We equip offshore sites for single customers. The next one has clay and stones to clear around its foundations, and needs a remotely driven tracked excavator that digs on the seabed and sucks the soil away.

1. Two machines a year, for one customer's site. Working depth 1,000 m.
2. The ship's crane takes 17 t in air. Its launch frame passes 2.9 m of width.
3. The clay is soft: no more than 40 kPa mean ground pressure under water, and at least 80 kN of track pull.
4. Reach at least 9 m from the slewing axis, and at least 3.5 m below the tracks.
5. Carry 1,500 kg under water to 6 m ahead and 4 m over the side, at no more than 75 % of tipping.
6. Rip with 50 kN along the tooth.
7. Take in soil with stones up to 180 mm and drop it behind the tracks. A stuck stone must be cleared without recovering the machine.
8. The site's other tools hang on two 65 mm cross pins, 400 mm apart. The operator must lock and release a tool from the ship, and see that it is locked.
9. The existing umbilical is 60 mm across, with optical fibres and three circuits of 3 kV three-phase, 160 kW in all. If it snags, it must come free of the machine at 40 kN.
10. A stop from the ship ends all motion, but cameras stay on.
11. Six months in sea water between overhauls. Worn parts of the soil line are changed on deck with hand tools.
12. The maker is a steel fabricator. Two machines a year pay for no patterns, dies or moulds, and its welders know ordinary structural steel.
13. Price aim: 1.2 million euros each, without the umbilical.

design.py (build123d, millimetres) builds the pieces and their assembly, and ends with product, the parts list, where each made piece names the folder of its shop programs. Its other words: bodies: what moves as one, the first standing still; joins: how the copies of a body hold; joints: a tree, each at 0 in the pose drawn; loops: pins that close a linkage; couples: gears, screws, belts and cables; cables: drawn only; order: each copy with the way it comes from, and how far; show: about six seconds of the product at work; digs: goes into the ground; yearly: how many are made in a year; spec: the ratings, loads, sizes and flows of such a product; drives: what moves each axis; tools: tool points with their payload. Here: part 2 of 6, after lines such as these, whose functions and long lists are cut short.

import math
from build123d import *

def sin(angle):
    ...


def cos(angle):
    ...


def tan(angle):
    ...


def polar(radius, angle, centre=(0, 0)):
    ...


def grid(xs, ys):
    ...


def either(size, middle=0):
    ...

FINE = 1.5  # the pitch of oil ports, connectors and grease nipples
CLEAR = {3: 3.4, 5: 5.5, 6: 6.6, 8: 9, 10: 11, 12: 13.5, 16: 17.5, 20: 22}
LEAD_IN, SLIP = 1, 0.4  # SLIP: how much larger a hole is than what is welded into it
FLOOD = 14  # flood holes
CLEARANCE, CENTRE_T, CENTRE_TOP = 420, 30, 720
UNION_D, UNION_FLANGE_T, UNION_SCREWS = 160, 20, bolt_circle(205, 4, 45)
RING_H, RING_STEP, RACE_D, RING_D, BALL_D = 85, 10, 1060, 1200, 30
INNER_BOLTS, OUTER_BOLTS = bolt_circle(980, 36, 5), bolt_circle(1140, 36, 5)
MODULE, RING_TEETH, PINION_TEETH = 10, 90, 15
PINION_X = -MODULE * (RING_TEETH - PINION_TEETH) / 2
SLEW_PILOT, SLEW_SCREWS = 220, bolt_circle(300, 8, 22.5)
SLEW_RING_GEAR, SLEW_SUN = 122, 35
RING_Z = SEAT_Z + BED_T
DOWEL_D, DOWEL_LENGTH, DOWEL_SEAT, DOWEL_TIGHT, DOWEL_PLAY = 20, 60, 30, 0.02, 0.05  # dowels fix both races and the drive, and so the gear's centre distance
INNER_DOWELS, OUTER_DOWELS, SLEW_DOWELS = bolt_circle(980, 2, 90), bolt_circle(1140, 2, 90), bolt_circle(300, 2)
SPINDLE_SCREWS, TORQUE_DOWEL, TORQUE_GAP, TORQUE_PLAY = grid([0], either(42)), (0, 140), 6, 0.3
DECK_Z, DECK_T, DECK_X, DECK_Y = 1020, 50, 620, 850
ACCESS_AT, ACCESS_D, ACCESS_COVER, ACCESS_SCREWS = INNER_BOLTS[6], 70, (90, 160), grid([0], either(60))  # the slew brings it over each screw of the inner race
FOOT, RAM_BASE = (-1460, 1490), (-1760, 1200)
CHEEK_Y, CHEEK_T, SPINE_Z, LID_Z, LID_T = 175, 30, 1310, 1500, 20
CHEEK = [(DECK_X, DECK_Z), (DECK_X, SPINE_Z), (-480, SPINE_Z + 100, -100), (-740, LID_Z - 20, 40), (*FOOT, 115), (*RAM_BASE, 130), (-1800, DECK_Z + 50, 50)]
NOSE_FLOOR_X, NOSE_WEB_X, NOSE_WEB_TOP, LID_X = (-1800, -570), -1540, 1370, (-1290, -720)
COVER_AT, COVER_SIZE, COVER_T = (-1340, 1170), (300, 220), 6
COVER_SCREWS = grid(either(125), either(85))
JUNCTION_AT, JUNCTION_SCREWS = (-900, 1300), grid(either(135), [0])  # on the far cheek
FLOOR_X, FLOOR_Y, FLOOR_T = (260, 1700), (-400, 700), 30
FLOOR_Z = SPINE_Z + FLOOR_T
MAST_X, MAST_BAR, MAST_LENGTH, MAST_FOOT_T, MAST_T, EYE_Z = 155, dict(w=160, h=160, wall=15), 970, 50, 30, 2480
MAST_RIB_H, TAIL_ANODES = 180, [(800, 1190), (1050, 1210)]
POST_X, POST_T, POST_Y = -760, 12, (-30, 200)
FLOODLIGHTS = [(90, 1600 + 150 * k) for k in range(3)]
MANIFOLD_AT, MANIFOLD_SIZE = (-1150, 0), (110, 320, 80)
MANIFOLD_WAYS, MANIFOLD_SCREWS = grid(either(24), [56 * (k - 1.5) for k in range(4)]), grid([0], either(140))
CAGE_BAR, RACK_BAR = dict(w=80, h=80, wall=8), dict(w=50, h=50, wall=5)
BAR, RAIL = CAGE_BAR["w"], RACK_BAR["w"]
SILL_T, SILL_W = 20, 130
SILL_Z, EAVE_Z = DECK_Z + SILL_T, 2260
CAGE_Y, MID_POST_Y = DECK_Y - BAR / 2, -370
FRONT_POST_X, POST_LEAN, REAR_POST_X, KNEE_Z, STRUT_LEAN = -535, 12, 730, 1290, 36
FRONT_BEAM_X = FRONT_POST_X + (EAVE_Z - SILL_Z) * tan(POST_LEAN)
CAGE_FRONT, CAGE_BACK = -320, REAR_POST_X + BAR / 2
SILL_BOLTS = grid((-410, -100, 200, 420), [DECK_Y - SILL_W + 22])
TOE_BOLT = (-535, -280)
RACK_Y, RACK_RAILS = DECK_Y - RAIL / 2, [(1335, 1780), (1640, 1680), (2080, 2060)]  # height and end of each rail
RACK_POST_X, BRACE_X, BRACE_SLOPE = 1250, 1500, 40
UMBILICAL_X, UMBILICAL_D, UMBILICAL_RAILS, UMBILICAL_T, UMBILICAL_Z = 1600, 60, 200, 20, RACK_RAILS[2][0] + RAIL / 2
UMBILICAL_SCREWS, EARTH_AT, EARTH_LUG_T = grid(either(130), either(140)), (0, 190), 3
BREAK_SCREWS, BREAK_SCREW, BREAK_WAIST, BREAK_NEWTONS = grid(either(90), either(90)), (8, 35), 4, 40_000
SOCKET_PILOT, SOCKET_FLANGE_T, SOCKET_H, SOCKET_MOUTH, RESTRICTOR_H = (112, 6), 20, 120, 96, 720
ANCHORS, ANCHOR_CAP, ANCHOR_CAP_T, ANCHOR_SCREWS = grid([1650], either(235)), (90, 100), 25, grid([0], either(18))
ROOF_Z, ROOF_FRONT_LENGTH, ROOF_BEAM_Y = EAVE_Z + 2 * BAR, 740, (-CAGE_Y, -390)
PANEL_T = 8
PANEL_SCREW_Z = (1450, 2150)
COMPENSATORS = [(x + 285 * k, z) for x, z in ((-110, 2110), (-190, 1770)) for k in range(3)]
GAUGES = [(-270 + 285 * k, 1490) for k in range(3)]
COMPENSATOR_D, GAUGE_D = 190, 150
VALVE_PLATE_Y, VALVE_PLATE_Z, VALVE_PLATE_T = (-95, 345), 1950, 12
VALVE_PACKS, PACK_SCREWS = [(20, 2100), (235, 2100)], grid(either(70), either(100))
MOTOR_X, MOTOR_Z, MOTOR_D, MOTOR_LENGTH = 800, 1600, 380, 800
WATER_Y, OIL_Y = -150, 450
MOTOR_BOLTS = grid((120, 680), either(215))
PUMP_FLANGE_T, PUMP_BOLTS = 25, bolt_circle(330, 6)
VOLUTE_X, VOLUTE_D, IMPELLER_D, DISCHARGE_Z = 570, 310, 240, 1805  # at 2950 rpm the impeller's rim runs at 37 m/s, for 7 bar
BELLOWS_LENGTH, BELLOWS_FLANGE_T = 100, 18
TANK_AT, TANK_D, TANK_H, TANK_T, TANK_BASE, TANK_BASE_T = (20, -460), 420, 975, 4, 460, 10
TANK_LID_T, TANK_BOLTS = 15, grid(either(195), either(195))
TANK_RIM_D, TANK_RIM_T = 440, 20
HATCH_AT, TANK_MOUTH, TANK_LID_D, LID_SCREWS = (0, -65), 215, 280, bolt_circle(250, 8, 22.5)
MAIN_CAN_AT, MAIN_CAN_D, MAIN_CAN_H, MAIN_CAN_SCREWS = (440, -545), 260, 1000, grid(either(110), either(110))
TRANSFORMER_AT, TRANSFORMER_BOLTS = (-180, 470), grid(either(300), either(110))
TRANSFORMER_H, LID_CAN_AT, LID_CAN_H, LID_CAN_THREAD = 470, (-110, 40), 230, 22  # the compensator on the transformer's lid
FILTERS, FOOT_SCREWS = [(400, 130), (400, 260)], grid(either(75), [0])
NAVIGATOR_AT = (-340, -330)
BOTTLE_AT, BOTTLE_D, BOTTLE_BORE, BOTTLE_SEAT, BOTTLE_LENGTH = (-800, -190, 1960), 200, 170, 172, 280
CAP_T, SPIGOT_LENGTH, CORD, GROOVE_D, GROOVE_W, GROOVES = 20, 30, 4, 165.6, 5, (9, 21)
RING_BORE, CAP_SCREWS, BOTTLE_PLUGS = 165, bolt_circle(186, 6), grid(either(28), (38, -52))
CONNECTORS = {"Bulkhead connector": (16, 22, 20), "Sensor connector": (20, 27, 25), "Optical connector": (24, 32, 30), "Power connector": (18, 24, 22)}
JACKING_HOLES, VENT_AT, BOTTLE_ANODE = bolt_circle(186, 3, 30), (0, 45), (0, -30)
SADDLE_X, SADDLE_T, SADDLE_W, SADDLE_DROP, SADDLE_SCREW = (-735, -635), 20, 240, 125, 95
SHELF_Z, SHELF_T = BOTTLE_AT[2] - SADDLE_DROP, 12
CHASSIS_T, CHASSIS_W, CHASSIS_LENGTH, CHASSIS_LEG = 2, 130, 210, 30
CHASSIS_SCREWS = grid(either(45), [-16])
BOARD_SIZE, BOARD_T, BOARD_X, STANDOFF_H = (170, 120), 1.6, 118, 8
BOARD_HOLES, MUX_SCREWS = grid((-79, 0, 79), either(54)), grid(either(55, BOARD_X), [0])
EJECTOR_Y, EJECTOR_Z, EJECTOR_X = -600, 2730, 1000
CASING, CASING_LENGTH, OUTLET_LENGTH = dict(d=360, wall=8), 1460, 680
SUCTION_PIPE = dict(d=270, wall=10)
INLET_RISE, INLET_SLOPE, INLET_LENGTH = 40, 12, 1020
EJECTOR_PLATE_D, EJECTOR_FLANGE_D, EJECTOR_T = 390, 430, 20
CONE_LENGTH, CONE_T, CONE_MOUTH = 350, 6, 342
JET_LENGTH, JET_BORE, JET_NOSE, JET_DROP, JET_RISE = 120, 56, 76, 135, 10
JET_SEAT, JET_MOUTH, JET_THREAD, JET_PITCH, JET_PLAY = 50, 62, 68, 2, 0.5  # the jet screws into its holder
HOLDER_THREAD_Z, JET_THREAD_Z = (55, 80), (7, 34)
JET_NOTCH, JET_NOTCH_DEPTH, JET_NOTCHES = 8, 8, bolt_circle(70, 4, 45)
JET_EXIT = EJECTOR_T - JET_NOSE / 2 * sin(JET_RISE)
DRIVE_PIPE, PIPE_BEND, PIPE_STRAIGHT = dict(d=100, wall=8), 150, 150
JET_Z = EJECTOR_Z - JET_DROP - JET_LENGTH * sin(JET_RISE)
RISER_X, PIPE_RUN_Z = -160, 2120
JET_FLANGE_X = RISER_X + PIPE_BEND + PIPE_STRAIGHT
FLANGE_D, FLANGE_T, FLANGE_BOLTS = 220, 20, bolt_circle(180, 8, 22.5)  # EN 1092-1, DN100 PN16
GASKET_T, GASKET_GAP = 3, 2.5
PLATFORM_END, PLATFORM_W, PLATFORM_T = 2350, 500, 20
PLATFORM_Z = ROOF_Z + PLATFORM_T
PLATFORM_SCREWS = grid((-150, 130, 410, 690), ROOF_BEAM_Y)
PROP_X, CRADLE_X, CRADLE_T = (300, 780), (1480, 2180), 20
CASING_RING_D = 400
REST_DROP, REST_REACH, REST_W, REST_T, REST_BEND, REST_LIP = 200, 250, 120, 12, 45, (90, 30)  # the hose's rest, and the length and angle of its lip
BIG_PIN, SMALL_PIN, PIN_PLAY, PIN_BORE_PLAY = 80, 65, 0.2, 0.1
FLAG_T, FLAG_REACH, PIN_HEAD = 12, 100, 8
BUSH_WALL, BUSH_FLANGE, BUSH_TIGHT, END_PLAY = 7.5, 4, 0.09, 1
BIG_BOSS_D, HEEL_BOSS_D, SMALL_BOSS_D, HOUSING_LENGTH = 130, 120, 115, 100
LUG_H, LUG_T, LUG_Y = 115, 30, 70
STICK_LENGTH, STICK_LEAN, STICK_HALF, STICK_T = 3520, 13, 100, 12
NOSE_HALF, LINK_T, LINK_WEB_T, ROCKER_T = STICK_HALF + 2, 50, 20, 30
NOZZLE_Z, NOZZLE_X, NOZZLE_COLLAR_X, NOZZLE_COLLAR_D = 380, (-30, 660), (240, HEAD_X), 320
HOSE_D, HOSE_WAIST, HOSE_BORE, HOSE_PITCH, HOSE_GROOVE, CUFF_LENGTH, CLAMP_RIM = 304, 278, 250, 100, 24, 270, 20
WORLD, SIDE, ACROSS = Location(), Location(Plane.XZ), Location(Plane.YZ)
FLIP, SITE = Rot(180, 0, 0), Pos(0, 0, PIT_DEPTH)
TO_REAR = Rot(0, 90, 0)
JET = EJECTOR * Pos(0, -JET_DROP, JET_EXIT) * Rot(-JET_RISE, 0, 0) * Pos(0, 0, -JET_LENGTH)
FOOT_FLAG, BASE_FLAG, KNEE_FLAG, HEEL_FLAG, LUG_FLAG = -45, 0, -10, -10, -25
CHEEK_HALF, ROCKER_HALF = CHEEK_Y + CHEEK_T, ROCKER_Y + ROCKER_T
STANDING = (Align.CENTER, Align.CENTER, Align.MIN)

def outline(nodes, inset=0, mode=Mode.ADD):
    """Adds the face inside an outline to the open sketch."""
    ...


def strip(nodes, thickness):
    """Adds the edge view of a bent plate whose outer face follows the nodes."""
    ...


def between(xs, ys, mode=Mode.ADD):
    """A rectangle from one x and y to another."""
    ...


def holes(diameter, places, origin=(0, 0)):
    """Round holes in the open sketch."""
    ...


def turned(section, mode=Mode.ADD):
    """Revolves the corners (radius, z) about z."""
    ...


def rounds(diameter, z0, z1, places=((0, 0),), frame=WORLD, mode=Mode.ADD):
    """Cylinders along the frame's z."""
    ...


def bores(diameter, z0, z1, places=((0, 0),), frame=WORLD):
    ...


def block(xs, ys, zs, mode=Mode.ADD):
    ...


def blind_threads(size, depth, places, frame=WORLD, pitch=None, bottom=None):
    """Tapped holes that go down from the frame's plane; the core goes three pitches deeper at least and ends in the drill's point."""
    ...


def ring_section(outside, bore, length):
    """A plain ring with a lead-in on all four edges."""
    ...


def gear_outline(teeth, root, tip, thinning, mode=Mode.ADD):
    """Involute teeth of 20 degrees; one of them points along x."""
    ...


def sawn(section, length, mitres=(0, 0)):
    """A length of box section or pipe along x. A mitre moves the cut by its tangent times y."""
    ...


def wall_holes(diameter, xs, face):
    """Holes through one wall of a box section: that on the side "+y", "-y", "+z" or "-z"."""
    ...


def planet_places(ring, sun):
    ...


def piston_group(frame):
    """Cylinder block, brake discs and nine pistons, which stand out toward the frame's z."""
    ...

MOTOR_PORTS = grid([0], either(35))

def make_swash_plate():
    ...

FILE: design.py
def make_slew_gear_case():
    with BuildPart() as case:
        turned([(45.05, -DECK_T + 5), (SLEW_PILOT / 2, -DECK_T + 5), (SLEW_PILOT / 2, 0), (168, 0), (168, 30), (135, 30), (135, 300), (SLEW_RING_GEAR, 300), (SLEW_RING_GEAR, 110), (45.05, 110)])
        bores(CLEAR[16], 0, 30, SLEW_SCREWS)
        bores(DOWEL_D + DOWEL_PLAY, 0, 30, SLEW_DOWELS)
    return case.part


def make_slew_pinion():
    """Pinion, output shaft and the carrier of the second stage."""
    top = RING_Z + RING_H - DECK_Z
    with BuildPart() as pinion:
        with BuildSketch(Plane.XY.offset(top)):
            gear_outline(PINION_TEETH, MODULE * (PINION_TEETH / 2 - 1.25), MODULE * (PINION_TEETH / 2 + 1), 0.6)
        extrude(amount=5 - RING_H)
        rounds(90, top, 110.2)
        rounds(220, 110.2, 135)
        rounds(40, 135, 200, planet_places(SLEW_RING_GEAR, SLEW_SUN))
    return pinion.part


def make_slew_carrier():
    with BuildPart() as carrier:
        rounds(2 * SLEW_SUN, 135.2, 205)
        rounds(220, 205, 225)
        rounds(40, 225, 275, planet_places(SLEW_RING_GEAR, SLEW_SUN))
    return carrier.part


SLEW_MOTOR_TOP = 570


def make_slew_motor_case():
    """With the brake piston, the end block and the crossover valves."""
    with BuildPart() as case:
        turned([(20.05, 300), (135, 300), (135, 325), (100, 335), (100, SLEW_MOTOR_TOP), (80, SLEW_MOTOR_TOP), (80, 365), (20.05, 365)])
        rounds(200, SLEW_MOTOR_TOP, SLEW_MOTOR_TOP + 20)
        block(either(70), either(80), (SLEW_MOTOR_TOP + 20, SLEW_MOTOR_TOP + 60))
        rounds(36, SLEW_MOTOR_TOP + 60, SLEW_MOTOR_TOP + 80, MOTOR_PORTS)
        bores(40.1, SLEW_MOTOR_TOP, SLEW_MOTOR_TOP + 30)
    return case.part


def make_slew_rotor():
    with BuildPart() as rotor:
        rounds(2 * SLEW_SUN, 225.2, 280)
        rounds(40, 280, SLEW_MOTOR_TOP + 25)
        piston_group(Pos(0, 0, SLEW_MOTOR_TOP) * FLIP)
    return rotor.part


UNION_FLANGE = (-CENTRE_T - UNION_FLANGE_T, -CENTRE_T)


def make_union_body():
    """Seven-way rotary union; its ports to the travel motors point to the rear. It hangs under the centre top, and drops out through the manhole with the machine on blocks."""
    with BuildPart() as union:
        rounds(UNION_D, -210, 130)
        rounds(240, *UNION_FLANGE)
        for z in (-170, -120):
            bores(27, 62, 80, [(-z, y) for y in either(25)], TO_REAR)
        bores(110.1, -190, 130)
        bores(130, 100, 112)
        bores(CLEAR[12], *UNION_FLANGE, UNION_SCREWS)
    return union.part


SPINDLE_TOP = DECK_Z + TORQUE_GAP - CENTRE_TOP


def make_union_spindle():
    """With the port head and the absolute encoder of the slewing axis."""
    top = SPINDLE_TOP
    with BuildPart() as spindle:
        rounds(110, -189.8, top)
        rounds(129, 100.2, 111.8)
        block(either(45), either(26), (top, top + 150))
        rounds(50, top + 150, top + 210)
        bores(12, top - 25, top, SPINDLE_SCREWS)
    return spindle.part


def make_grommet(hole):
    """A flanged rubber sleeve for a hole in 30 mm plate, squeezed in by a millimetre."""
    with BuildPart() as grommet:
        radius = hole / 2
        turned([(radius - 5, -30), (radius - 1, -30), (radius + 0.5, -27), (radius + 0.5, 0), (radius + 8, 0), (radius + 8, 4), (radius - 5, 4)])
    return grommet.part


def make_anode():
    with BuildPart() as anode:
        turned([(CLEAR[12] / 2, 0), (75, 0), (66, 50), (14, 50), (14, 14), (CLEAR[12] / 2, 14)])
    return anode.part


# ---------------------------------------------------------------- Deck
CAGE_BOLTS = [(x, way * y) for way in (-1, 1) for x, y in SILL_BOLTS] + [TOE_BOLT]
DECK_ANODES = [(-350, -610)]
DRIVE_DOWELS = [(PINION_X + x, y) for x, y in SLEW_DOWELS]


def make_deck():
    with BuildPart() as deck:
        with BuildSketch():
            RectangleRounded(2 * DECK_X, 2 * DECK_Y, 20)
            holes(180, [(0, 0)])
            holes(SLEW_PILOT + 2, [(PINION_X, 0)])
            holes(16, OUTER_BOLTS)
            holes(16, SLEW_SCREWS, (PINION_X, 0))
            holes(16, TANK_BOLTS, TANK_AT)
            holes(16, TRANSFORMER_BOLTS, TRANSFORMER_AT)
            holes(20, CAGE_BOLTS)
            holes(DOWEL_D - DOWEL_TIGHT, OUTER_DOWELS + DRIVE_DOWELS + [TORQUE_DOWEL])
            holes(12, DECK_ANODES)
            holes(12, MAIN_CAN_SCREWS, MAIN_CAN_AT)
            holes(12, FOOT_SCREWS, NAVIGATOR_AT)
            holes(ACCESS_D, [ACCESS_AT])
        extrude(amount=DECK_T)
        blind_threads(10, 20, ACCESS_SCREWS, Pos(*ACCESS_AT, DECK_T))
    return deck.part


def make_access_cover():
    """Keeps stones off the slew ring's teeth; a long key comes down to it between the transformer and the machinery floor."""
    with BuildPart() as cover:
        with BuildSketch():
            RectangleRounded(*ACCESS_COVER, 20)
            holes(CLEAR[10], ACCESS_SCREWS)
        extrude(amount=COVER_T)
    return cover.part


def make_cheek():
    """Carries the boom's foot and its cylinder, and runs on over the deck as its spine."""
    with BuildPart() as cheek:
        with BuildSketch():
            outline(CHEEK)
            holes(BIG_BOSS_D + SLIP, [FOOT, RAM_BASE])
            holes(12, [polar(FLAG_REACH, FOOT_FLAG, FOOT), polar(FLAG_REACH, BASE_FLAG, RAM_BASE)])
            holes(10, JUNCTION_SCREWS, JUNCTION_AT)
            with Locations(COVER_AT):
                SlotOverall(190, 110, mode=Mode.SUBTRACT)  # hand hole
            holes(10, COVER_SCREWS, COVER_AT)
        extrude(amount=CHEEK_T)
    return cheek.part


def make_cheek_cover():
    with BuildPart() as cover:
        with BuildSketch():
            RectangleRounded(*COVER_SIZE, 20)
            holes(CLEAR[10], COVER_SCREWS)
        extrude(amount=COVER_T)
    return cover.part


def make_nose_floor():
    with BuildPart() as plate:
        with BuildSketch():
            between(NOSE_FLOOR_X, either(CHEEK_Y))
            holes(60, [(-1000, 0)])
        extrude(amount=CHEEK_T)
    return plate.part


def make_nose_web():
    with BuildPart() as web:
        with BuildSketch():
            between(either(CHEEK_Y), (DECK_Z + CHEEK_T, NOSE_WEB_TOP))
        extrude(amount=LID_T)
    return web.part


def make_nose_lid():
    with BuildPart() as lid:
        with BuildSketch():
            between(LID_X, either(CHEEK_Y))
            holes(12, MANIFOLD_SCREWS, MANIFOLD_AT)
            with Locations(MANIFOLD_AT):
                RectangleRounded(90, 220, 15, mode=Mode.SUBTRACT)
        extrude(amount=LID_T)
    return lid.part


BOSSES = {"Pin boss": (BIG_BOSS_D, BIG_PIN + PIN_BORE_PLAY, CHEEK_T),
          "Heel boss": (HEEL_BOSS_D, BIG_PIN + PIN_BORE_PLAY, STICK_HALF - LUG_Y),
          "Bush housing": (BIG_BOSS_D, BIG_PIN + 2 * BUSH_WALL, HOUSING_LENGTH),
          "Nose housing": (SMALL_BOSS_D, SMALL_PIN + 2 * BUSH_WALL, NOSE_HALF)}  # outside, bore, length


def make_pin_boss():
    with BuildPart() as boss:
        turned(ring_section(*BOSSES["Pin boss"]))
    return boss.part


def make_tail_beam():
    with BuildPart() as beam:
        with BuildSketch():
            outline([(DECK_X, DECK_Z), (FLOOR_X[1], SPINE_Z - 80), (FLOOR_X[1], SPINE_Z), (DECK_X, SPINE_Z)])
            holes(12, TAIL_ANODES)
        extrude(amount=CHEEK_T)
    return beam.part


def make_machinery_floor():
    with BuildPart() as floor:
        with BuildSketch():
            between(FLOOR_X, FLOOR_Y)
            fillet(vertices(), 40)
            for y in (WATER_Y, OIL_Y):
                holes(20, MOTOR_BOLTS, (MOTOR_X, y))
            for place in FILTERS:
                holes(12, FOOT_SCREWS, place)
        extrude(amount=FLOOR_T)
    return floor.part


MAST_PLATE, MAST_TOP = MAST_BAR["w"] + 30, SPINE_Z + MAST_FOOT_T + MAST_LENGTH


def make_mast_foot():
    """Bridges both cheeks."""
    with BuildPart() as foot:
        with BuildSketch():
            Rectangle(MAST_PLATE, 2 * CHEEK_HALF - 20)
            holes(70, [(0, 0)])
        extrude(amount=MAST_FOOT_T)
    return foot.part


def make_mast_rib():
    """One stands under the mast's front wall and one under its rear wall; they lead the bridle's side pull into the cheeks."""
    with BuildPart() as rib:
        with BuildSketch():
            between(either(CHEEK_Y), (SPINE_Z - MAST_RIB_H, SPINE_Z))
        extrude(amount=MAST_T)
    return rib.part


def make_lifting_mast():
    with BuildPart() as mast:
        sawn(MAST_BAR, MAST_LENGTH)
        wall_holes(FLOOD, [MAST_LENGTH - 40], "+y")
    return mast.part


def make_mast_cap():
    with BuildPart() as cap:
        with BuildSketch():
            RectangleRounded(MAST_PLATE, MAST_PLATE, 20)
        extrude(amount=MAST_T)
    return cap.part


def make_lifting_eye():
    """Takes the rear leg of the bridle; the machine is lifted with its arm folded."""
    with BuildPart() as eye:
        with BuildSketch():
            outline([(x, MAST_TOP + MAST_T) for x in either(MAST_BAR["w"] / 2 + 5)] + [(0, EYE_Z, 75)])
            holes(60, [(0, EYE_Z)])
        extrude(amount=MAST_T)
    return eye.part


ANCHOR_LENGTH = UMBILICAL_Z - ANCHOR_CAP_T - FLOOR_Z


def make_anchor_post():
    """Stands over a tail beam and takes the umbilical's pull past the rack."""
    with BuildPart() as post:
        sawn(CAGE_BAR, ANCHOR_LENGTH)
        wall_holes(FLOOD, (90, ANCHOR_LENGTH - 90), "-y")
    return post.part


def make_anchor_cap():
    with BuildPart() as cap:
        with BuildSketch():
            RectangleRounded(*ANCHOR_CAP, 5)
            holes(16, ANCHOR_SCREWS)
        extrude(amount=ANCHOR_CAP_T)
    return cap.part


def make_lamp_post():
    """Carries three floodlights, and on its arm the bottle's shelf."""
    with BuildPart() as post:
        with BuildSketch():
            under = SHELF_Z - SHELF_T
            outline([(POST_Y[0], LID_Z), (CHEEK_Y - 5, LID_Z), (CHEEK_Y - 5, LID_Z + 40), (POST_Y[1], LID_Z + 60), (POST_Y[1], 1950), (POST_Y[0], 1950), (POST_Y[0], under),
                     (BOTTLE_AT[1] - SADDLE_W / 2, under), (BOTTLE_AT[1] - SADDLE_W / 2, under - 25), (POST_Y[0], under - 90)])
            for place in FLOODLIGHTS:
                holes(CLEAR[8], FOOT_SCREWS, place)
        extrude(amount=POST_T)
    return post.part


SHELF_SCREWS = grid([x + SADDLE_T / 2 for x in SADDLE_X], either(SADDLE_SCREW, BOTTLE_AT[1]))


def make_bottle_shelf():
    with BuildPart() as shelf:
        with BuildSketch():
            between((POST_X - 20, SHELF_SCREWS[-1][0] + 18), (BOTTLE_AT[1] - SADDLE_W / 2, POST_Y[0]))
            holes(CLEAR[8], SHELF_SCREWS)
        extrude(amount=SHELF_T)
    return shelf.part


TORQUE_T = 12


def make_torque_plate():
    """An arm on the rotary union's spindle. It floats above the deck, and a dowel in its slot takes it round."""
    with BuildPart() as plate:
        with BuildSketch():
            RectangleRounded(120, 130, 15)
            outline([(-60, 50), (60, 50), (35, TORQUE_DOWEL[1] + 22), (-35, TORQUE_DOWEL[1] + 22)])
            Rectangle(92, 54, mode=Mode.SUBTRACT)
            holes(CLEAR[12], SPINDLE_SCREWS)
            with Locations((0, TORQUE_DOWEL[1] + 20)):
                SlotOverall(80, DOWEL_D + TORQUE_PLAY, rotation=90, mode=Mode.SUBTRACT)
        extrude(amount=TORQUE_T)
    return plate.part


MANIFOLD_PORT, PORT_DEPTH = 20, 20  # ports ISO 9974, M20 x 1.5

def make_manifold():
    """Bulkhead block where the arm's eight hoses part from those of the deck."""
    height = MANIFOLD_SIZE[2]
    with BuildPart() as manifold:
        Box(*MANIFOLD_SIZE, align=STANDING)
        bores(MANIFOLD_PORT - FINE, 0, height, MANIFOLD_WAYS)
        for z in (0, height - PORT_DEPTH):
            bores(MANIFOLD_PORT, z, z + PORT_DEPTH, MANIFOLD_WAYS)
        bores(CLEAR[12], 0, height, MANIFOLD_SCREWS)
    return manifold.part


def make_hose_adapter():
    with BuildPart() as adapter:
        with BuildSketch():
            RegularPolygon(13.5, 6, major_radius=False)
        extrude(amount=12)
        rounds(MANIFOLD_PORT, -14, 0)
        rounds(26, 12, 32)
        bores(12, -15, 32)
    return adapter.part


# ---------------------------------------------------------------- Cage and rack
def make_near_sill():
    with BuildPart() as sill:
        with BuildSketch():
            inner, toe = SILL_W - DECK_Y, TOE_BOLT[1] + 35
            outline([(-600, -DECK_Y), (DECK_X - 10, -DECK_Y), (DECK_X - 10, inner + 10), (-470, inner + 10), (-470, toe), (-600, toe)])
            holes(CLEAR[20], CAGE_BOLTS[:4] + [TOE_BOLT])
        extrude(amount=SILL_T)
    return sill.part


def make_far_sill():
    with BuildPart() as sill:
        with BuildSketch():
            between((-600, DECK_X - 10), (DECK_Y - SILL_W - 10, DECK_Y))
            holes(CLEAR[20], SILL_BOLTS)
        extrude(amount=SILL_T)
    return sill.part


BRACE_RISE = RACK_RAILS[2][0] - RACK_RAILS[1][0] - RAIL
# Every sawn member of the cage: section, length and the mitres at both ends
MEMBERS = {"Front post": (CAGE_BAR, (EAVE_Z - SILL_Z) / cos(POST_LEAN), (-POST_LEAN, -POST_LEAN)),
           "Rear strut": (CAGE_BAR, (KNEE_Z - SILL_Z) / cos(STRUT_LEAN), (-STRUT_LEAN, -STRUT_LEAN / 2)),
           "Rear post": (CAGE_BAR, EAVE_Z - KNEE_Z, (STRUT_LEAN / 2, 0)),
           "Eave beam": (CAGE_BAR, CAGE_BACK - CAGE_FRONT, (0, 0)),
           "Cross beam": (CAGE_BAR, 2 * CAGE_Y - BAR, (0, 0)),
           "Roof beam": ({**CAGE_BAR, "wall": 10}, CAGE_BACK - FRONT_BEAM_X - BAR / 2, (0, 0)),
           "Roof front": (CAGE_BAR, ROOF_FRONT_LENGTH, (0, 0)),
           "Low rail": (RACK_BAR, RACK_RAILS[0][1] - CAGE_BACK, (0, 0)),
           "Middle rail": (RACK_BAR, RACK_RAILS[1][1] - CAGE_BACK, (0, 0)),
           "Top rail": (RACK_BAR, RACK_RAILS[2][1] - CAGE_BACK, (0, 0)),
           "Low rack post": (RACK_BAR, RACK_RAILS[1][0] - RACK_RAILS[0][0] - RAIL, (0, 0)),
           "High rack post": (RACK_BAR, BRACE_RISE, (0, 0)),
           "Rack brace": (RACK_BAR, BRACE_RISE / sin(BRACE_SLOPE), (BRACE_SLOPE - 90, BRACE_SLOPE - 90)),
           "Cross rail": (RACK_BAR, 2 * RACK_Y - RAIL, (0, 0))}
PANEL_LINE = [(z - SILL_Z) / cos(POST_LEAN) for z in PANEL_SCREW_Z]


def member(name, flooded=True):
    section, length, mitres = MEMBERS[name]
    sawn(section, length, mitres)
    if flooded:
        wall_holes(FLOOD, (90, length - 90), "-y")


def make_front_post():
    """The side panel is screwed to its inner side."""
    with BuildPart() as post:
        member("Front post")
        wall_holes(8, PANEL_LINE, "-z")
    return post.part


def make_rear_strut():
    with BuildPart() as strut:
        member("Rear strut")
    return strut.part


def make_rear_post():
    with BuildPart() as post:
        member("Rear post")
        wall_holes(8, [z - KNEE_Z for z in PANEL_SCREW_Z], "-z")
    return post.part


def make_eave_beam():
    with BuildPart() as beam:
        member("Eave beam", flooded=False)
    return beam.part


def make_cross_beam():
    with BuildPart() as beam:
        member("Cross beam")
    return beam.part


def make_roof_beam():
    with BuildPart() as beam:
        member("Roof beam", flooded=False)
        wall_holes(10, [x - FRONT_BEAM_X - BAR / 2 for x, _ in PLATFORM_SCREWS[::2]], "+y")
    return beam.part


def make_roof_front():
    with BuildPart() as beam:
        member("Roof front", flooded=False)
    return beam.part


def make_low_rail():
    with BuildPart() as rail:
        member("Low rail", flooded=False)
    return rail.part


def make_middle_rail():
    with BuildPart() as rail:
        member("Middle rail", flooded=False)
    return rail.part


def make_top_rail():
    with BuildPart() as rail:
        member("Top rail", flooded=False)
    return rail.part


def make_low_rack_post():
    with BuildPart() as post:
        member("Low rack post")
    return post.part


def make_high_rack_post():
    with BuildPart() as post:
        member("High rack post")
    return post.part


def make_rack_brace():
    with BuildPart() as brace:
        member("Rack brace")
    return brace.part


def make_cross_rail():
    with BuildPart() as rail:
        member("Cross rail")
    return rail.part


def make_umbilical_plate():
    with BuildPart() as plate:
        with BuildSketch():
            RectangleRounded(2 * UMBILICAL_RAILS + RAIL - 20, 2 * ANCHORS[1][1] + ANCHOR_CAP[1], 15)
            holes(SOCKET_PILOT[0] + 1, [(0, 0)])
            holes(BREAK_SCREW[0], BREAK_SCREWS)
            holes(CLEAR[16], UMBILICAL_SCREWS)
            for x, y in ANCHORS:
                holes(CLEAR[16], ANCHOR_SCREWS, (x - UMBILICAL_X, y))
            holes(10, [EARTH_AT])  # kept free of paint
        extrude(amount=UMBILICAL_T)
    return plate.part


def make_valve_bracket():
    with BuildPart() as bracket:
        with BuildSketch():
            between(VALVE_PLATE_Y, (VALVE_PLATE_Z, EAVE_Z))
            for place in VALVE_PACKS:
                holes(CLEAR[12], PACK_SCREWS, place)
        extrude(amount=VALVE_PLATE_T)
    return bracket.part


# In the plane of the leaning front posts: x across the cage, y up the posts
BAY = (BAR / 2 - CAGE_Y, MID_POST_Y - BAR / 2)
GUSSET_Z, GUSSET_T = -26, 8
BAY_FOOT, BAY_H = (GUSSET_Z + GUSSET_T) * tan(POST_LEAN), MEMBERS["Front post"][1] + GUSSET_Z * tan(POST_LEAN)
HEADER_SCREWS, GUSSET_SCREWS = [grid((BAY[0] + 50, BAY[0] + 160), [y]) for y in (BAY_H - 70, 60)]


def make_header():
    """The arched head of the near bay."""
    with BuildPart() as header:
        with BuildSketch():
            outline([(BAY[0], BAY_H), (BAY[0], BAY_H - 270), (BAY[0] + 140, BAY_H - 270), (BAY[1] - 60, BAY_H - 200, -150), (BAY[1], BAY_H - 50), (BAY[1], BAY_H)])
            holes(8, HEADER_SCREWS)
        extrude(amount=GUSSET_T)
    return header.part


def make_head_gusset():
    """Carries the arch on beyond the middle post."""
    with BuildPart() as gusset:
        with BuildSketch():
            start = MID_POST_Y + BAR / 2
            outline([(start, BAY_H), (start, BAY_H - 200), (start + 20, BAY_H - 200), (start + 170, BAY_H - 20), (start + 170, BAY_H)])
        extrude(amount=GUSSET_T)
    return gusset.part


def make_foot_gusset():
    with BuildPart() as gusset:
        with BuildSketch():
            outline([(BAY[0], BAY_FOOT), (BAY[0] + 250, BAY_FOOT), (BAY[0] + 250, 20), (BAY[0] + 20, 560), (BAY[0], 560)])
            holes(8, GUSSET_SCREWS)
        extrude(amount=GUSSET_T)
    return gusset.part


SIDE_PANEL_SCREWS = [(x, z) for z in PANEL_SCREW_Z for x in (FRONT_POST_X + (z - SILL_Z) * tan(POST_LEAN), REAR_POST_X)]


def make_front_panel():
    with BuildPart() as panel:
        with BuildSketch():
            between((BAY[0] + 12, BAY[1] - 12), (20, BAY_H - 20))
            holes(CLEAR[8], HEADER_SCREWS + GUSSET_SCREWS)
        extrude(amount=PANEL_T)
    return panel.part


def fitting_screws(diameter):
    return grid([0], either(diameter / 2 + 16))


def make_side_panel():
    """Carries the compensators and gauges where the watching vehicle can read them."""
    with BuildPart() as panel:
        with BuildSketch():
            low, high = SILL_Z + 25, EAVE_Z - 15
            front = [(FRONT_POST_X + (z - SILL_Z) * tan(POST_LEAN) - 15, z) for z in (high, low)]
            outline([*front, (REAR_POST_X - (KNEE_Z - low) * tan(STRUT_LEAN) + 20, low), (REAR_POST_X + 20, KNEE_Z), (REAR_POST_X + 20, high)])
            holes(CLEAR[8], SIDE_PANEL_SCREWS)
            for diameter, places in ((COMPENSATOR_D, COMPENSATORS), (GAUGE_D, GAUGES)):
                holes(diameter + 2, places)
                for place in places:
                    holes(8, fitting_screws(diameter), place)
        extrude(amount=PANEL_T)
    return panel.part


def make_compensator():
    """Spring-loaded rolling diaphragm in a can, with a rod that shows its level."""
    with BuildPart() as can:
        r = COMPENSATOR_D / 2
        turned([(0, -80), (r, -80), (r, 0), (r + 28, 0), (r + 28, 10), (r, 10), (r, 50), (r - 15, 65), (12, 65), (12, 78), (0, 78)])
        bores(2 * r - 20, -70, 45)
        bores(CLEAR[8], 0, 10, fitting_screws(COMPENSATOR_D))
    return can.part


def make_pressure_gauge():
    with BuildPart() as gauge:
        r = GAUGE_D / 2
        turned([(0, -50), (r, -50), (r, 0), (r + 28, 0), (r + 28, 10), (r, 10), (r, 40), (r - 10, 40), (r - 10, 32), (0, 32)])
        bores(CLEAR[8], 0, 10, fitting_screws(GAUGE_D))
    return gauge.part


# ---------------------------------------------------------------- Power unit
def make_motor_case():
    """Oil-filled 3 kV motor with its stator, two feet and terminal box; x runs along its shaft."""
    with BuildPart() as case:
        foot = FLOOR_Z - MOTOR_Z
        for x, _ in MOTOR_BOLTS[::2]:
            block(either(45, x), either(240), (foot, foot + 25))
            block(either(45, x), either(140), (foot, -100))
        rounds(MOTOR_D, 0, MOTOR_LENGTH, frame=ACROSS)
        block((330, 490), either(70), (150, 220))
        bores(MOTOR_D - 40, 40, MOTOR_LENGTH - 40, frame=ACROSS)
        rounds(MOTOR_D - 40, 140, MOTOR_LENGTH - 140, frame=ACROSS)
        bores(222, 140, MOTOR_LENGTH - 140, frame=ACROSS)
        bores(70.1, 0, MOTOR_LENGTH - 10, frame=ACROSS)
        bores(CLEAR[20], foot, foot + 25, MOTOR_BOLTS)
        bores(16, 0, 30, PUMP_BOLTS, ACROSS)
    return case.part


def motor_shaft(play=0, mode=Mode.ADD):
    """Its end, 70 x 110, with a key 20 x 12 to DIN 6885."""
    rounds(70, -110 - play, 0, frame=ACROSS, mode=mode)
    block((-105, -15 + 15 * bool(play)), either(10), (0, 39.5 + play), mode)


def make_motor_rotor():
    with BuildPart() as rotor:
        motor_shaft()
        rounds(70, 0, MOTOR_LENGTH - 15, frame=ACROSS)
        rounds(220, 140, MOTOR_LENGTH - 140, frame=ACROSS)
        for x in (40.2, MOTOR_LENGTH - 60.2):
            rounds(110, x, x + 20, frame=ACROSS)
    return rotor.part


def pump_flange():
    rounds(MOTOR_D, -PUMP_FLANGE_T, 0, frame=ACROSS)
    bores(CLEAR[16], -PUMP_FLANGE_T, 0, PUMP_BOLTS, ACROSS)


SENSE_PORT, SENSE_AT, SHUTTLE_HALF, SHUTTLE_Z = 14, Pos(-260, 15, 150), 22, 33  # on the pump's regulator


def make_oil_pump():
    """Bell housing and load-sensing piston pump, with its valve plate and swash plate."""
    with BuildPart() as pump:
        pump_flange()
        rounds(230, -140, -PUMP_FLANGE_T, frame=ACROSS)
        block((-400, -140), either(100), either(100))
        block((-340, -220), either(40), (100, 150))
        bores(SENSE_PORT, -18, 0, frame=SENSE_AT)
        bores(190, -120, 0, frame=ACROSS)
        bores(164, -350, -145, frame=ACROSS)
        bores(40.1, -375, -120, frame=ACROSS)
        rounds(124, -350, -335.2, frame=ACROSS)
        add(ACROSS * Pos(0, 0, -145) * make_swash_plate())
        bores(40.1, -350, -330, frame=ACROSS)
    return pump.part


def make_oil_pump_rotor():
    """Coupling, shaft and piston group."""
    with BuildPart() as rotor:
        rounds(130, -119.8, -15, frame=ACROSS)
        rounds(40, -370, -115, frame=ACROSS)
        piston_group(ACROSS * Pos(0, 0, -350))
        motor_shaft(0.4, Mode.SUBTRACT)
    return rotor.part


VOLUTE = VOLUTE_X - MOTOR_X


def make_impeller():
    """Six blades, on a stub shaft."""
    with BuildPart() as impeller:
        rounds(110, -159.8, -15, frame=ACROSS)
        rounds(70, VOLUTE - 20, -150, frame=ACROSS)
        rounds(IMPELLER_D, VOLUTE + 37.8, VOLUTE + 49.8, frame=ACROSS)
        with BuildSketch(Plane.YZ.offset(VOLUTE + 40)):
            with PolarLocations(80, 6):
                Rectangle(80, 10, rotation=40)
        extrude(amount=-70)
        motor_shaft(0.4, Mode.SUBTRACT)
    return impeller.part


def make_water_pump():
    """Volute with its discharge flange, EN 1092-1 DN100 PN16, and the intake strainer."""
    with BuildPart() as pump:
        top = DISCHARGE_Z - MOTOR_Z
        pump_flange()
        rounds(VOLUTE_D, VOLUTE - 70, VOLUTE + 70, frame=ACROSS)
        rounds(230, VOLUTE + 70, 0, frame=ACROSS)
        rounds(270, VOLUTE - 300, VOLUTE - 70, frame=ACROSS)
        rounds(125, 120, top, [(VOLUTE, 0)])
        rounds(FLANGE_D, top - 25, top, [(VOLUTE, 0)])
        bores(190, VOLUTE + 70, 0, frame=ACROSS)
        bores(VOLUTE_D - 30, VOLUTE - 50, VOLUTE + 50, frame=ACROSS)
        bores(255, VOLUTE - 292, VOLUTE - 70, frame=ACROSS)
        bores(150, VOLUTE - 70, VOLUTE - 50, frame=ACROSS)
        bores(70.1, VOLUTE, 0, frame=ACROSS)
        bores(84, 120, top, [(VOLUTE, 0)])
        bores(16, top - 25, top, FLANGE_BOLTS, Pos(VOLUTE, 0))
        with BuildSketch(Plane.YZ.offset(VOLUTE - 270)):
            with PolarLocations(131, 40):
                Rectangle(20, 10)
        extrude(amount=170, mode=Mode.SUBTRACT)
    return pump.part


def make_expansion_joint():
    """Rubber bellows between two flanges, EN 1092-1 DN100 PN16. Its tie rods are set once the pipe is bolted, and take the water's thrust."""
    with BuildPart() as joint:
        ties, upper = grid(either(135), [0]), BELLOWS_LENGTH - BELLOWS_FLANGE_T
        with BuildSketch(Plane.XY, Plane.XY.offset(upper)):
            Circle(FLANGE_D / 2)
            SlotOverall(310, 40)
        extrude(amount=BELLOWS_FLANGE_T)
        turned([(0, BELLOWS_FLANGE_T), (58, BELLOWS_FLANGE_T), (70, 40), (70, 60), (58, upper), (0, upper)])
        rounds(16, 0, BELLOWS_LENGTH, ties)
        bores(84, 0, BELLOWS_LENGTH)
        bores(CLEAR[16], 0, BELLOWS_FLANGE_T, FLANGE_BOLTS)
        bores(16, upper, BELLOWS_LENGTH, FLANGE_BOLTS)
    return joint.part


TANK_PORTS, FILL_AT = [(55, 165), (-95, 145), (-150, 85)], (178, -10)  # hose ports: the case drains of the pump, the travel motors and the slew motor
TANK_STUBS, STUB_H = {"Suction stub": ((130, 105), 60, 50), "Return stub": ((-25, 170), 34, 25)}, 50  # place, outside, bore
LID_STUB, RELIEF_AT = ((15, -20), 42, 32), (-55, -20)  # on the lid
# Under the rim: place, section, length, mitre and the way that the mouth faces. Oil comes back high up against the wall, and is drawn off low down, above the sludge.
DIP_TUBES = {"Suction tube": (TANK_STUBS["Suction stub"][0], dict(d=60, wall=5), 850, 45, 220),
             "Return tube": (TANK_STUBS["Return stub"][0], dict(d=35, wall=5), 250, 45, 160),
             "Drain tube": (FILL_AT, dict(d=30, wall=3), 965, 0, 0)}


def make_tank_base():
    with BuildPart() as base:
        with BuildSketch():
            RectangleRounded(TANK_BASE, TANK_BASE, 25)
            holes(CLEAR[16], TANK_BOLTS)
        extrude(amount=TANK_BASE_T)
    return base.part


def make_tank_shell():
    """Rolled, with a welded seam."""
    with BuildPart() as shell:
        with BuildSketch():
            Circle(TANK_D / 2)
            holes(TANK_D - 2 * TANK_T, [(0, 0)])
        extrude(amount=TANK_H)
    return shell.part


def make_tank_rim():
    """The tank's fixed top. It carries the ports and their tubes, which all stand beside the hatch."""
    with BuildPart() as rim:
        with BuildSketch():
            Circle(TANK_RIM_D / 2)
            holes(TANK_MOUTH, [HATCH_AT])
            holes(MANIFOLD_PORT, TANK_PORTS + [FILL_AT])
            for place, _, bore in TANK_STUBS.values():
                holes(bore, [place])
        extrude(amount=TANK_RIM_T)
        blind_threads(8, 14.5, LID_SCREWS, Pos(*HATCH_AT, TANK_RIM_T), bottom=16.5)
    return rim.part


def make_tank_gasket():
    with BuildPart() as gasket:
        with BuildSketch():
            Circle(TANK_LID_D / 2)
            holes(TANK_MOUTH, [(0, 0)])
            holes(CLEAR[8], LID_SCREWS)
        extrude(amount=GASKET_T)
    return gasket.part


def make_tank_lid():
    """The cleaning hatch. Nothing hangs under it, so it lifts off beneath the roof and goes out through the rack."""
    with BuildPart() as lid:
        with BuildSketch():
            Circle(TANK_LID_D / 2)
            holes(CLEAR[8], LID_SCREWS)
            holes(MANIFOLD_PORT, [RELIEF_AT])
            holes(LID_STUB[2], [LID_STUB[0]])
        extrude(amount=TANK_LID_T)
    return lid.part


def make_dip_tube(name):
    _, section, length, mitre, _ = DIP_TUBES[name]
    with BuildPart() as tube:
        sawn(section, length, (0, mitre))
    return tube.part


def port_fitting(size, flats, body, height):
    """A threaded stud under a hexagon and a round body."""
    with BuildSketch() as hexagon:
        RegularPolygon(flats / 2, 6, major_radius=False)
    extrude(hexagon.sketch, amount=12)
    rounds(size, -14, 0)
    rounds(body, 12, height)
    bores(size / 2, -14, 8)


def make_relief_valve():
    """With the bleed screw on top."""
    with BuildPart() as valve:
        port_fitting(MANIFOLD_PORT, 27, 26, 55)
        rounds(10, 55, 65)
    return valve.part


def make_shuttle_valve():
    """Passes the higher of both valve packs' load signals to the pump."""
    with BuildPart() as valve:
        port_fitting(SENSE_PORT, 19, 18, SHUTTLE_Z + 12)
        rounds(16, -SHUTTLE_HALF, SHUTTLE_HALF, [(0, SHUTTLE_Z)], ACROSS)
        bores(4, -SHUTTLE_HALF, SHUTTLE_HALF, [(0, SHUTTLE_Z)], ACROSS)
        bores(5, 0, SHUTTLE_Z + 4)
    return valve.part


def make_fill_coupling():
    """The tank is filled from its floor through the drain tube, and the compensator pushes water and sludge out the same way."""
    with BuildPart() as coupling:
        port_fitting(MANIFOLD_PORT, 27, 24, 50)
    return coupling.part


def standing_can(height):
    block(either(MAIN_CAN_D / 2), either(MAIN_CAN_D / 2), (0, 12))
    rounds(MAIN_CAN_D, 12, height)
    bores(MAIN_CAN_D - 20, 30, height - 20)
    bores(CLEAR[12], 0, 12, MAIN_CAN_SCREWS)


def make_main_compensator():
    """Spring-loaded rolling diaphragm with a level sensor; its hose stub is on top."""
    with BuildPart() as can:
        standing_can(MAIN_CAN_H)
        rounds(LID_STUB[1], MAIN_CAN_H, MAIN_CAN_H + STUB_H)
        bores(LID_STUB[2], MAIN_CAN_H - 20, MAIN_CAN_H + STUB_H)
    return can.part


def make_stub(outside, bore):
    with BuildPart() as stub:
        rounds(outside, 0, STUB_H)
        bores(bore, 0, STUB_H)
    return stub.part


LID_CAN = Pos(*LID_CAN_AT, TRANSFORMER_H)


def make_transformer():
    with BuildPart() as box:
        block(either(260), either(210), (0, TRANSFORMER_H))
        fillet(box.edges().filter_by(Axis.Z), 30)
        block(either(330), either(185), (0, 15))
        block(either(275), either(225), (440, 460))
        bores(CLEAR[16], 0, 15, TRANSFORMER_BOLTS)
        bores(12, -LID_CAN_THREAD, 0, MAIN_CAN_SCREWS, LID_CAN)
    return box.part


def make_transformer_compensator():
    """Spring-loaded rolling diaphragm; its port is in its side."""
    with BuildPart() as can:
        standing_can(LID_CAN_H)
    return can.part


def make_oil_filter():
    with BuildPart() as oil_filter:
        block(either(92), either(30), (0, 12))
        block(either(55), either(55), (0, 90))
        rounds(100, 90, 300)
        bores(CLEAR[12], 0, 12, FOOT_SCREWS)
    return oil_filter.part


def make_navigator():
    """Depth, heading and tilt."""
    with BuildPart() as navigator:
        block(either(92), either(30), (0, 12))
        rounds(115, 0, 220)
        rounds(30, 220, 250)
        bores(CLEAR[12], 0, 12, FOOT_SCREWS)
    return navigator.part


def make_valve_pack():
    """Manifold with the oil-filled lid over its proportional valves and their drivers."""
    with BuildPart() as pack:
        block(either(100), either(140), (0, 100))
        block(either(92), either(132), (100, 260))
        fillet(pack.edges().group_by(Axis.Z)[-1], 12)
        bores(12, 0, 22, PACK_SCREWS)
    return pack.part


def make_termination_box():
    with BuildPart() as box:
        block(either(160), either(170), (-220, 0))
        fillet(box.edges().filter_by(Axis.Z), 25)
        bores(16, -28, 0, UMBILICAL_SCREWS)
        bores(70, -60, 0)
    return box.part


def make_earth_lug():
    with BuildPart() as lug:
        rounds(19, 0, EARTH_LUG_T)
        block((0, 20), either(6), (0, EARTH_LUG_T))
        rounds(10, 16, 36, [(0, 5)], ACROSS)
        bores(10.5, 0, EARTH_LUG_T)
    return lug.part


def make_junction_box():
    with BuildPart() as box:
        block(either(120), either(90), (0, 110))
        fillet(box.edges().filter_by(Axis.Z), 15)
        block(either(150), either(30), (0, 6))
        bores(CLEAR[10], 0, 6, JUNCTION_SCREWS)
    return box.part


SOCKET_NECK, SPIGOT_TOP = UMBILICAL_D / 2 + 1, SOCKET_H + 100
ARMOUR_CONE = [(SOCKET_MOUTH / 2, -SOCKET_PILOT[1]), (SOCKET_NECK, SOCKET_H)]


def make_restrictor_flange():
    """The steel socket of the armour, on which the restrictor is moulded. Its short pilot takes the shear off the break screws."""
    with BuildPart() as flange:
        pilot, depth = SOCKET_PILOT[0] / 2, SOCKET_PILOT[1]
        turned([*ARMOUR_CONE, (SOCKET_NECK, SPIGOT_TOP), (45, SPIGOT_TOP), (45, SOCKET_H), (72, SOCKET_H), (72, SOCKET_FLANGE_T), (160, SOCKET_FLANGE_T), (160, 0), (pilot, 0), (pilot, -depth)])
        bores(CLEAR[BREAK_SCREW[0]], 0, SOCKET_FLANGE_T, BREAK_SCREWS)
    return flange.part


def make_armour_cone():
    """Resin, poured round the splayed armour wires; a pull wedges it tighter, and the cores go on slack to the termination box."""
    with BuildPart() as cone:
        turned(ARMOUR_CONE + [(UMBILICAL_D / 2, z) for _, z in reversed(ARMOUR_CONE)])
    return cone.part


def make_bend_restrictor():
    with BuildPart() as restrictor:
        turned([(SOCKET_NECK, SPIGOT_TOP), (45, SPIGOT_TOP), (45, SOCKET_H), (72, SOCKET_H), (72, SPIGOT_TOP + 20), (38, RESTRICTOR_H), (SOCKET_NECK, RESTRICTOR_H)])
    return restrictor.part


def make_floodlight():
    with BuildPart() as light:
        block(either(100), either(40), (-70, 0))
        fillet(light.edges().filter_by(Axis.Z), 15)
        rounds(60, -85, -70, grid((-65, 0, 65), [0]))
        bores(52, -85, -80, grid((-65, 0, 65), [0]))
        bores(8, -18, 0, FOOT_SCREWS)
    return light.part


# ---------------------------------------------------------------- Electronics bottle: z runs from the tube's front end to the rear
SEAT_DEPTH = SPIGOT_LENGTH + 2


def bottle_section():
    big, bore, seat = BOTTLE_D / 2, BOTTLE_BORE / 2, BOTTLE_SEAT / 2
    end = [(bore, SEAT_DEPTH), (seat, SEAT_DEPTH), (seat, 3), (seat + 1, 0), (big, 0)]
    return end + [(r, BOTTLE_LENGTH - z) for r, z in reversed(end)]


def make_bottle_tube():
    with BuildPart() as tube:
        turned(bottle_section())
        for end in (FLIP, Pos(0, 0, BOTTLE_LENGTH)):
            blind_threads(6, 18, CAP_SCREWS, end)
    return tube.part


SPIGOT_D = BOTTLE_SEAT - 0.1


def cap_body():
    """Flange below z = 0, spigot with two O-ring grooves above. Three of its screws, moved to the jacking threads, push it out."""
    big, spigot = BOTTLE_D / 2, SPIGOT_D / 2
    turned([(0, -CAP_T), (big - LEAD_IN, -CAP_T), (big, LEAD_IN - CAP_T), (big, 0), (spigot, 0), (spigot, SPIGOT_LENGTH - LEAD_IN), (spigot - LEAD_IN, SPIGOT_LENGTH), (0, SPIGOT_LENGTH)])
    for z in GROOVES:
        turned([(r, z + way * GROOVE_W / 2) for r, way in ((GROOVE_D / 2, -1), (big, -1), (big, 1), (GROOVE_D / 2, 1))], Mode.SUBTRACT)
    bores(CLEAR[6], -CAP_T, 0, CAP_SCREWS)
    bores(6, -CAP_T, 0, JACKING_HOLES)


def make_front_cap():
    """With the vent valve and the bottle's own anode."""
    with BuildPart() as cap:
        cap_body()
        bores(16, -CAP_T, SPIGOT_LENGTH, [VENT_AT])
        blind_threads(6, 14, [(0, 0)], Pos(*BOTTLE_ANODE, -CAP_T) * FLIP)
    return cap.part


def make_vent_valve():
    """Lets out what a leak has pressed in, and takes the pump for the vacuum test."""
    with BuildPart() as valve:
        port_fitting(16, 22, 20, 28)
    return valve.part


def make_bottle_anode():
    with BuildPart() as anode:
        turned([(CLEAR[6] / 2, 0), (35, 0), (31, 18), (7, 18), (7, 8), (CLEAR[6] / 2, 8)])
    return anode.part


def make_rear_cap():
    """With four bulkhead connectors; it carries the chassis."""
    with BuildPart() as cap:
        cap_body()
        for (thread, _, _), place in zip(CONNECTORS.values(), BOTTLE_PLUGS):
            bores(thread, -CAP_T, SPIGOT_LENGTH, [place])
        blind_threads(5, 12, CHASSIS_SCREWS, Pos(0, 0, SPIGOT_LENGTH))
    return cap.part


def make_o_ring():
    with BuildPart() as ring:
        Torus((RING_BORE + CORD) / 2, CORD / 2)
    return ring.part


def make_connector(name):
    """Keyed, with an O-ring under its hexagon."""
    thread, flats, shell = CONNECTORS[name]
    with BuildPart() as connector:
        with BuildSketch():
            RegularPolygon(flats / 2, 6, major_radius=False)
        extrude(amount=10)
        rounds(thread, -20, 0)
        rounds(shell, 10, 45)
        bores(9, -20, 0)
    return connector.part


CHASSIS_EDGE = [(CHASSIS_LENGTH, 0), (2 * CHASSIS_T, -2 * CHASSIS_T, 2 * CHASSIS_T), (0, -CHASSIS_LEG)]


def make_chassis():
    """x runs from the rear cap into the bottle, y up."""
    with BuildPart() as chassis:
        with BuildSketch():
            strip(CHASSIS_EDGE, CHASSIS_T)
        extrude(amount=CHASSIS_W / 2, both=True)
        top = Rot(-90, 0, 0)
        bores(4.2, -CHASSIS_T, 0, [(BOARD_X + x, y) for x, y in BOARD_HOLES], top)
        bores(CLEAR[3], -CHASSIS_T, 0, MUX_SCREWS, top)
        bores(CLEAR[5], 0, CHASSIS_T, [(y, z) for z, y in CHASSIS_SCREWS], ACROSS)
    return chassis.part


def make_controller_board():
    with BuildPart() as board:
        with BuildSketch():
            Rectangle(*BOARD_SIZE)
            holes(3.2, BOARD_HOLES)
        extrude(amount=BOARD_T)
    return board.part


def make_standoff():
    with BuildPart() as standoff:
        rounds(4.2, 0, STANDOFF_H)
        bores(3, 0, STANDOFF_H)
    return standoff.part


def make_multiplexer():
    with BuildPart() as multiplexer:
        block(either(65), either(40), (-28, 0))
        bores(3, -8, 0, grid(either(55), [0]))
    return multiplexer.part


SADDLE_LUG, SADDLE_SLIT = 26, Pos(0, SADDLE_W / 2 + 10, SADDLE_T / 2) * Rot(0, -90, 0)


def make_bottle_saddle():
    """A slit collar that keeps the bottle off the steel."""
    with BuildPart() as saddle:
        with BuildSketch():
            half = SADDLE_W / 2
            outline([(-half, -SADDLE_DROP), (half, -SADDLE_DROP), (0, 0, half)])
            between(either(SADDLE_LUG), (0, half + 22))
            holes(BOTTLE_D + 0.1, [(0, 0)])
            between(either(2), (0, half + 30), Mode.SUBTRACT)
        extrude(amount=SADDLE_T)
        bores(CLEAR[8], 0, SADDLE_LUG, frame=SADDLE_SLIT)
        bores(8, -SADDLE_LUG, 0, frame=SADDLE_SLIT)
        blind_threads(8, 22, grid(either(SADDLE_SCREW), [0]), Pos(0, -SADDLE_DROP, SADDLE_T / 2) * Rot(90, 0, 0))
    return saddle.part


# ---------------------------------------------------------------- Ejector: z runs to the rear from its head plate
def make_platform():
    with BuildPart() as platform:
        with BuildSketch():
            between((FRONT_BEAM_X - BAR / 2, PLATFORM_END), either(PLATFORM_W / 2, EJECTOR_Y))
            holes(CLEAR[10], PLATFORM_SCREWS)
        extrude(amount=PLATFORM_T)
    return platform.part


def prop(x, foot):
    """Stands on the platform; the jet pipe goes through it, and the sloping inlet lies in its top."""
    base, radius = PLATFORM_Z - EJECTOR_Z, SUCTION_PIPE["d"] / 2 / cos(INLET_SLOPE)
    inlet = INLET_RISE + (EJECTOR_X - x - CRADLE_T) * tan(INLET_SLOPE)
    outline([(-foot, base), (foot, base), (85, inlet - radius + 22), (-85, inlet - radius + 22)])
    holes(2 * radius, [(0, inlet)])
    holes(DRIVE_PIPE["d"] + SLIP, [(0, JET_Z - EJECTOR_Z)])


def make_front_prop():
    with BuildPart() as plate:
        with BuildSketch():
            prop(PROP_X[0], 85)
        extrude(amount=CRADLE_T)
    return plate.part


def make_rear_prop():
    with BuildPart() as plate:
        with BuildSketch():
            prop(PROP_X[1], 230)
        extrude(amount=CRADLE_T)
    return plate.part


def make_cradle():
    with BuildPart() as cradle:
        with BuildSketch():
            base = PLATFORM_Z - EJECTOR_Z
            outline([(-230, base), (230, base), (230, base + 20), (130, -140), (-130, -140), (-230, base + 20)])
            holes(CASING["d"], [(0, 0)])
        extrude(amount=CRADLE_T)
    return cradle.part


def make_inlet_pipe():
    with BuildPart() as pipe:
        sawn(SUCTION_PIPE, INLET_LENGTH, (-INLET_SLOPE, 0))
    return pipe.part

def make_hose_stop():
    with BuildPart() as stop:
        with BuildSketch():
            outline([(0, 0, NOZZLE_COLLAR_D / 2), *grid([REST_DROP], either(REST_W / 2 - 8))])
            holes(SUCTION_PIPE["d"] + SLIP, [(0, 0)])
        extrude(amount=EJECTOR_T)
    return stop.part


def rest_edge():
    """x runs from the pipe's end into the hose, y down."""
    centre, (lip, angle) = (REST_REACH, REST_DROP + REST_BEND), REST_LIP
    return [(-CUFF_LENGTH - EJECTOR_T - 8, REST_DROP), (*centre, REST_BEND), polar(lip, angle, polar(REST_BEND, angle - 90, centre))]


def make_hose_rest():
    """A tongue under the inlet, which catches the hose when the boom goes down, so that it does not kink at its cuff."""
    with BuildPart() as rest:
        with BuildSketch():
            strip(rest_edge(), REST_T)
        extrude(amount=REST_W / 2, both=True)
    return rest.part


def make_head_plate():
    """The soil comes in through its upper hole, and the nose of the jet's holder lies aslant in the lower."""
    with BuildPart() as plate:
        with BuildSketch():
            Circle(EJECTOR_PLATE_D / 2)
            holes(SUCTION_PIPE["d"] - 2 * SUCTION_PIPE["wall"], [(0, INLET_RISE)])
            with Locations((0, (EJECTOR_T / 2 - JET_EXIT) * tan(JET_RISE) - JET_DROP)):
                SlotOverall(JET_NOSE / cos(JET_RISE) + EJECTOR_T * tan(JET_RISE) + SLIP, JET_NOSE + SLIP, rotation=90, mode=Mode.SUBTRACT)
        extrude(amount=EJECTOR_T)
    return plate.part


def holder_section():
    big, nose, thread, core = DRIVE_PIPE["d"] / 2, JET_NOSE / 2, JET_THREAD / 2, (JET_THREAD - JET_PITCH) / 2
    low, high = HOLDER_THREAD_Z
    return [(big - DRIVE_PIPE["wall"], 0), (big, 0), (big, JET_LENGTH - 55), (nose, JET_LENGTH - 30), (nose, JET_LENGTH), (thread + JET_PLAY / 2, JET_LENGTH), (thread + JET_PLAY / 2, high),
            (thread, high), (thread, low), (core, low), (core, JET_SEAT), (JET_MOUTH / 2, JET_SEAT)]


def make_jet_holder():
    """Stainless, and welded in with 309L; it narrows the water to the jet's mouth."""
    with BuildPart() as holder:
        turned(holder_section())
    return holder.part


def jet_section():
    big, spigot, length = JET_THREAD / 2, (JET_THREAD - JET_PITCH - JET_PLAY) / 2, JET_LENGTH - JET_SEAT
    return [(JET_MOUTH / 2, 0), (spigot - 0.3, 0), (spigot, 0.3), (spigot, JET_THREAD_Z[0] - big + spigot), (big, JET_THREAD_Z[0]), (big, length), (JET_BORE / 2, length), (JET_BORE / 2, 15)]


def make_jet():
    """The stainless wear insert, set with anti-seize on its holder's shoulder. With the liner drawn, a long key reaches its four notches through the casing."""
    with BuildPart() as jet:
        length = JET_LENGTH - JET_SEAT
        turned(jet_section())
        bores(JET_NOTCH, length - JET_NOTCH_DEPTH, length, JET_NOTCHES)
    return jet.part


JET_PIPE_LENGTH = JET.position.X - JET_FLANGE_X


def make_jet_pipe():
    with BuildPart() as pipe:
        sawn(DRIVE_PIPE, JET_PIPE_LENGTH, (0, -JET_RISE))
    return pipe.part


def pipe_flange(bolt_hole):
    Circle(FLANGE_D / 2)
    holes(DRIVE_PIPE["d"] + SLIP, [(0, 0)])
    holes(bolt_hole, FLANGE_BOLTS)


def make_jet_flange():
    with BuildPart() as flange:
        with BuildSketch():
            pipe_flange(16)
        extrude(amount=FLANGE_T)
    return flange.part


def make_pipe_flange():
    with BuildPart() as flange:
        with BuildSketch():
            pipe_flange(CLEAR[16])
        extrude(amount=FLANGE_T)
    return flange.part


def make_flange_gasket():
    with BuildPart() as gasket:
        with BuildSketch():
            pipe_flange(18)
        extrude(amount=GASKET_T)
    return gasket.part


PIPE_CORNERS = [(VOLUTE_X, WATER_Y, DISCHARGE_Z + BELLOWS_LENGTH), (VOLUTE_X, WATER_Y, PIPE_RUN_Z), (RISER_X, WATER_Y, PIPE_RUN_Z), (RISER_X, WATER_Y, JET_Z), (RISER_X, EJECTOR_Y, JET_Z),
                (JET_FLANGE_X - GASKET_GAP, EJECTOR_Y, JET_Z)]


def bent_tube(corners, radius, diameter, wall=0):
    """Tube or rod along straights that meet in bends of one radius."""
    with BuildLine() as path:
        FilletPolyline(*corners, radius=radius)
    with BuildSketch(Plane(origin=corners[0], z_dir=Vector(corners[1]) - Vector(corners[0]))) as profile:
        Circle(diameter / 2)
        if wall:
            holes(diameter - 2 * wall, [(0, 0)])
    sweep(profile.sketch, path.wire())


def make_drive_pipe():
    """From the water pump up through the roof and round to the jet."""
    with BuildPart() as pipe:
        bent_tube(PIPE_CORNERS, PIPE_BEND, DRIVE_PIPE["d"], DRIVE_PIPE["wall"])
    return pipe.part


def make_casing():
    """The liner slides in from the rear; the room round it floods past its front rim."""
    with BuildPart() as casing:
        sawn(CASING, CASING_LENGTH)
    return casing.part


def make_casing_ring():
    """Goes round the casing at the rear cradle."""
    with BuildPart() as ring:
        with BuildSketch():
            Circle(CASING_RING_D / 2)
            holes(CASING["d"] + SLIP, [(0, 0)])
        extrude(amount=EJECTOR_T)
    return ring.part


def spun_mandrel(mouth, length, thickness):
    """The inside of a spun cone, from its rim to the narrow flat that lies on the end of the suction pipe."""
    pipe = SUCTION_PIPE["d"] / 2
    return [(mouth / 2 - thickness, length), (pipe - 3, 3 * thickness, -2 * thickness), (pipe - SUCTION_PIPE["wall"], thickness)]


def spun_cone(mouth, length, thickness):
    with BuildSketch(Plane.XZ) as section:
        strip(spun_mandrel(mouth, length, thickness), thickness)
    revolve(section.sketch, Axis.Z)


THROAT_R, CONE_R = SUCTION_PIPE["d"] / 2 - SUCTION_PIPE["wall"], CONE_MOUTH / 2 - CONE_T
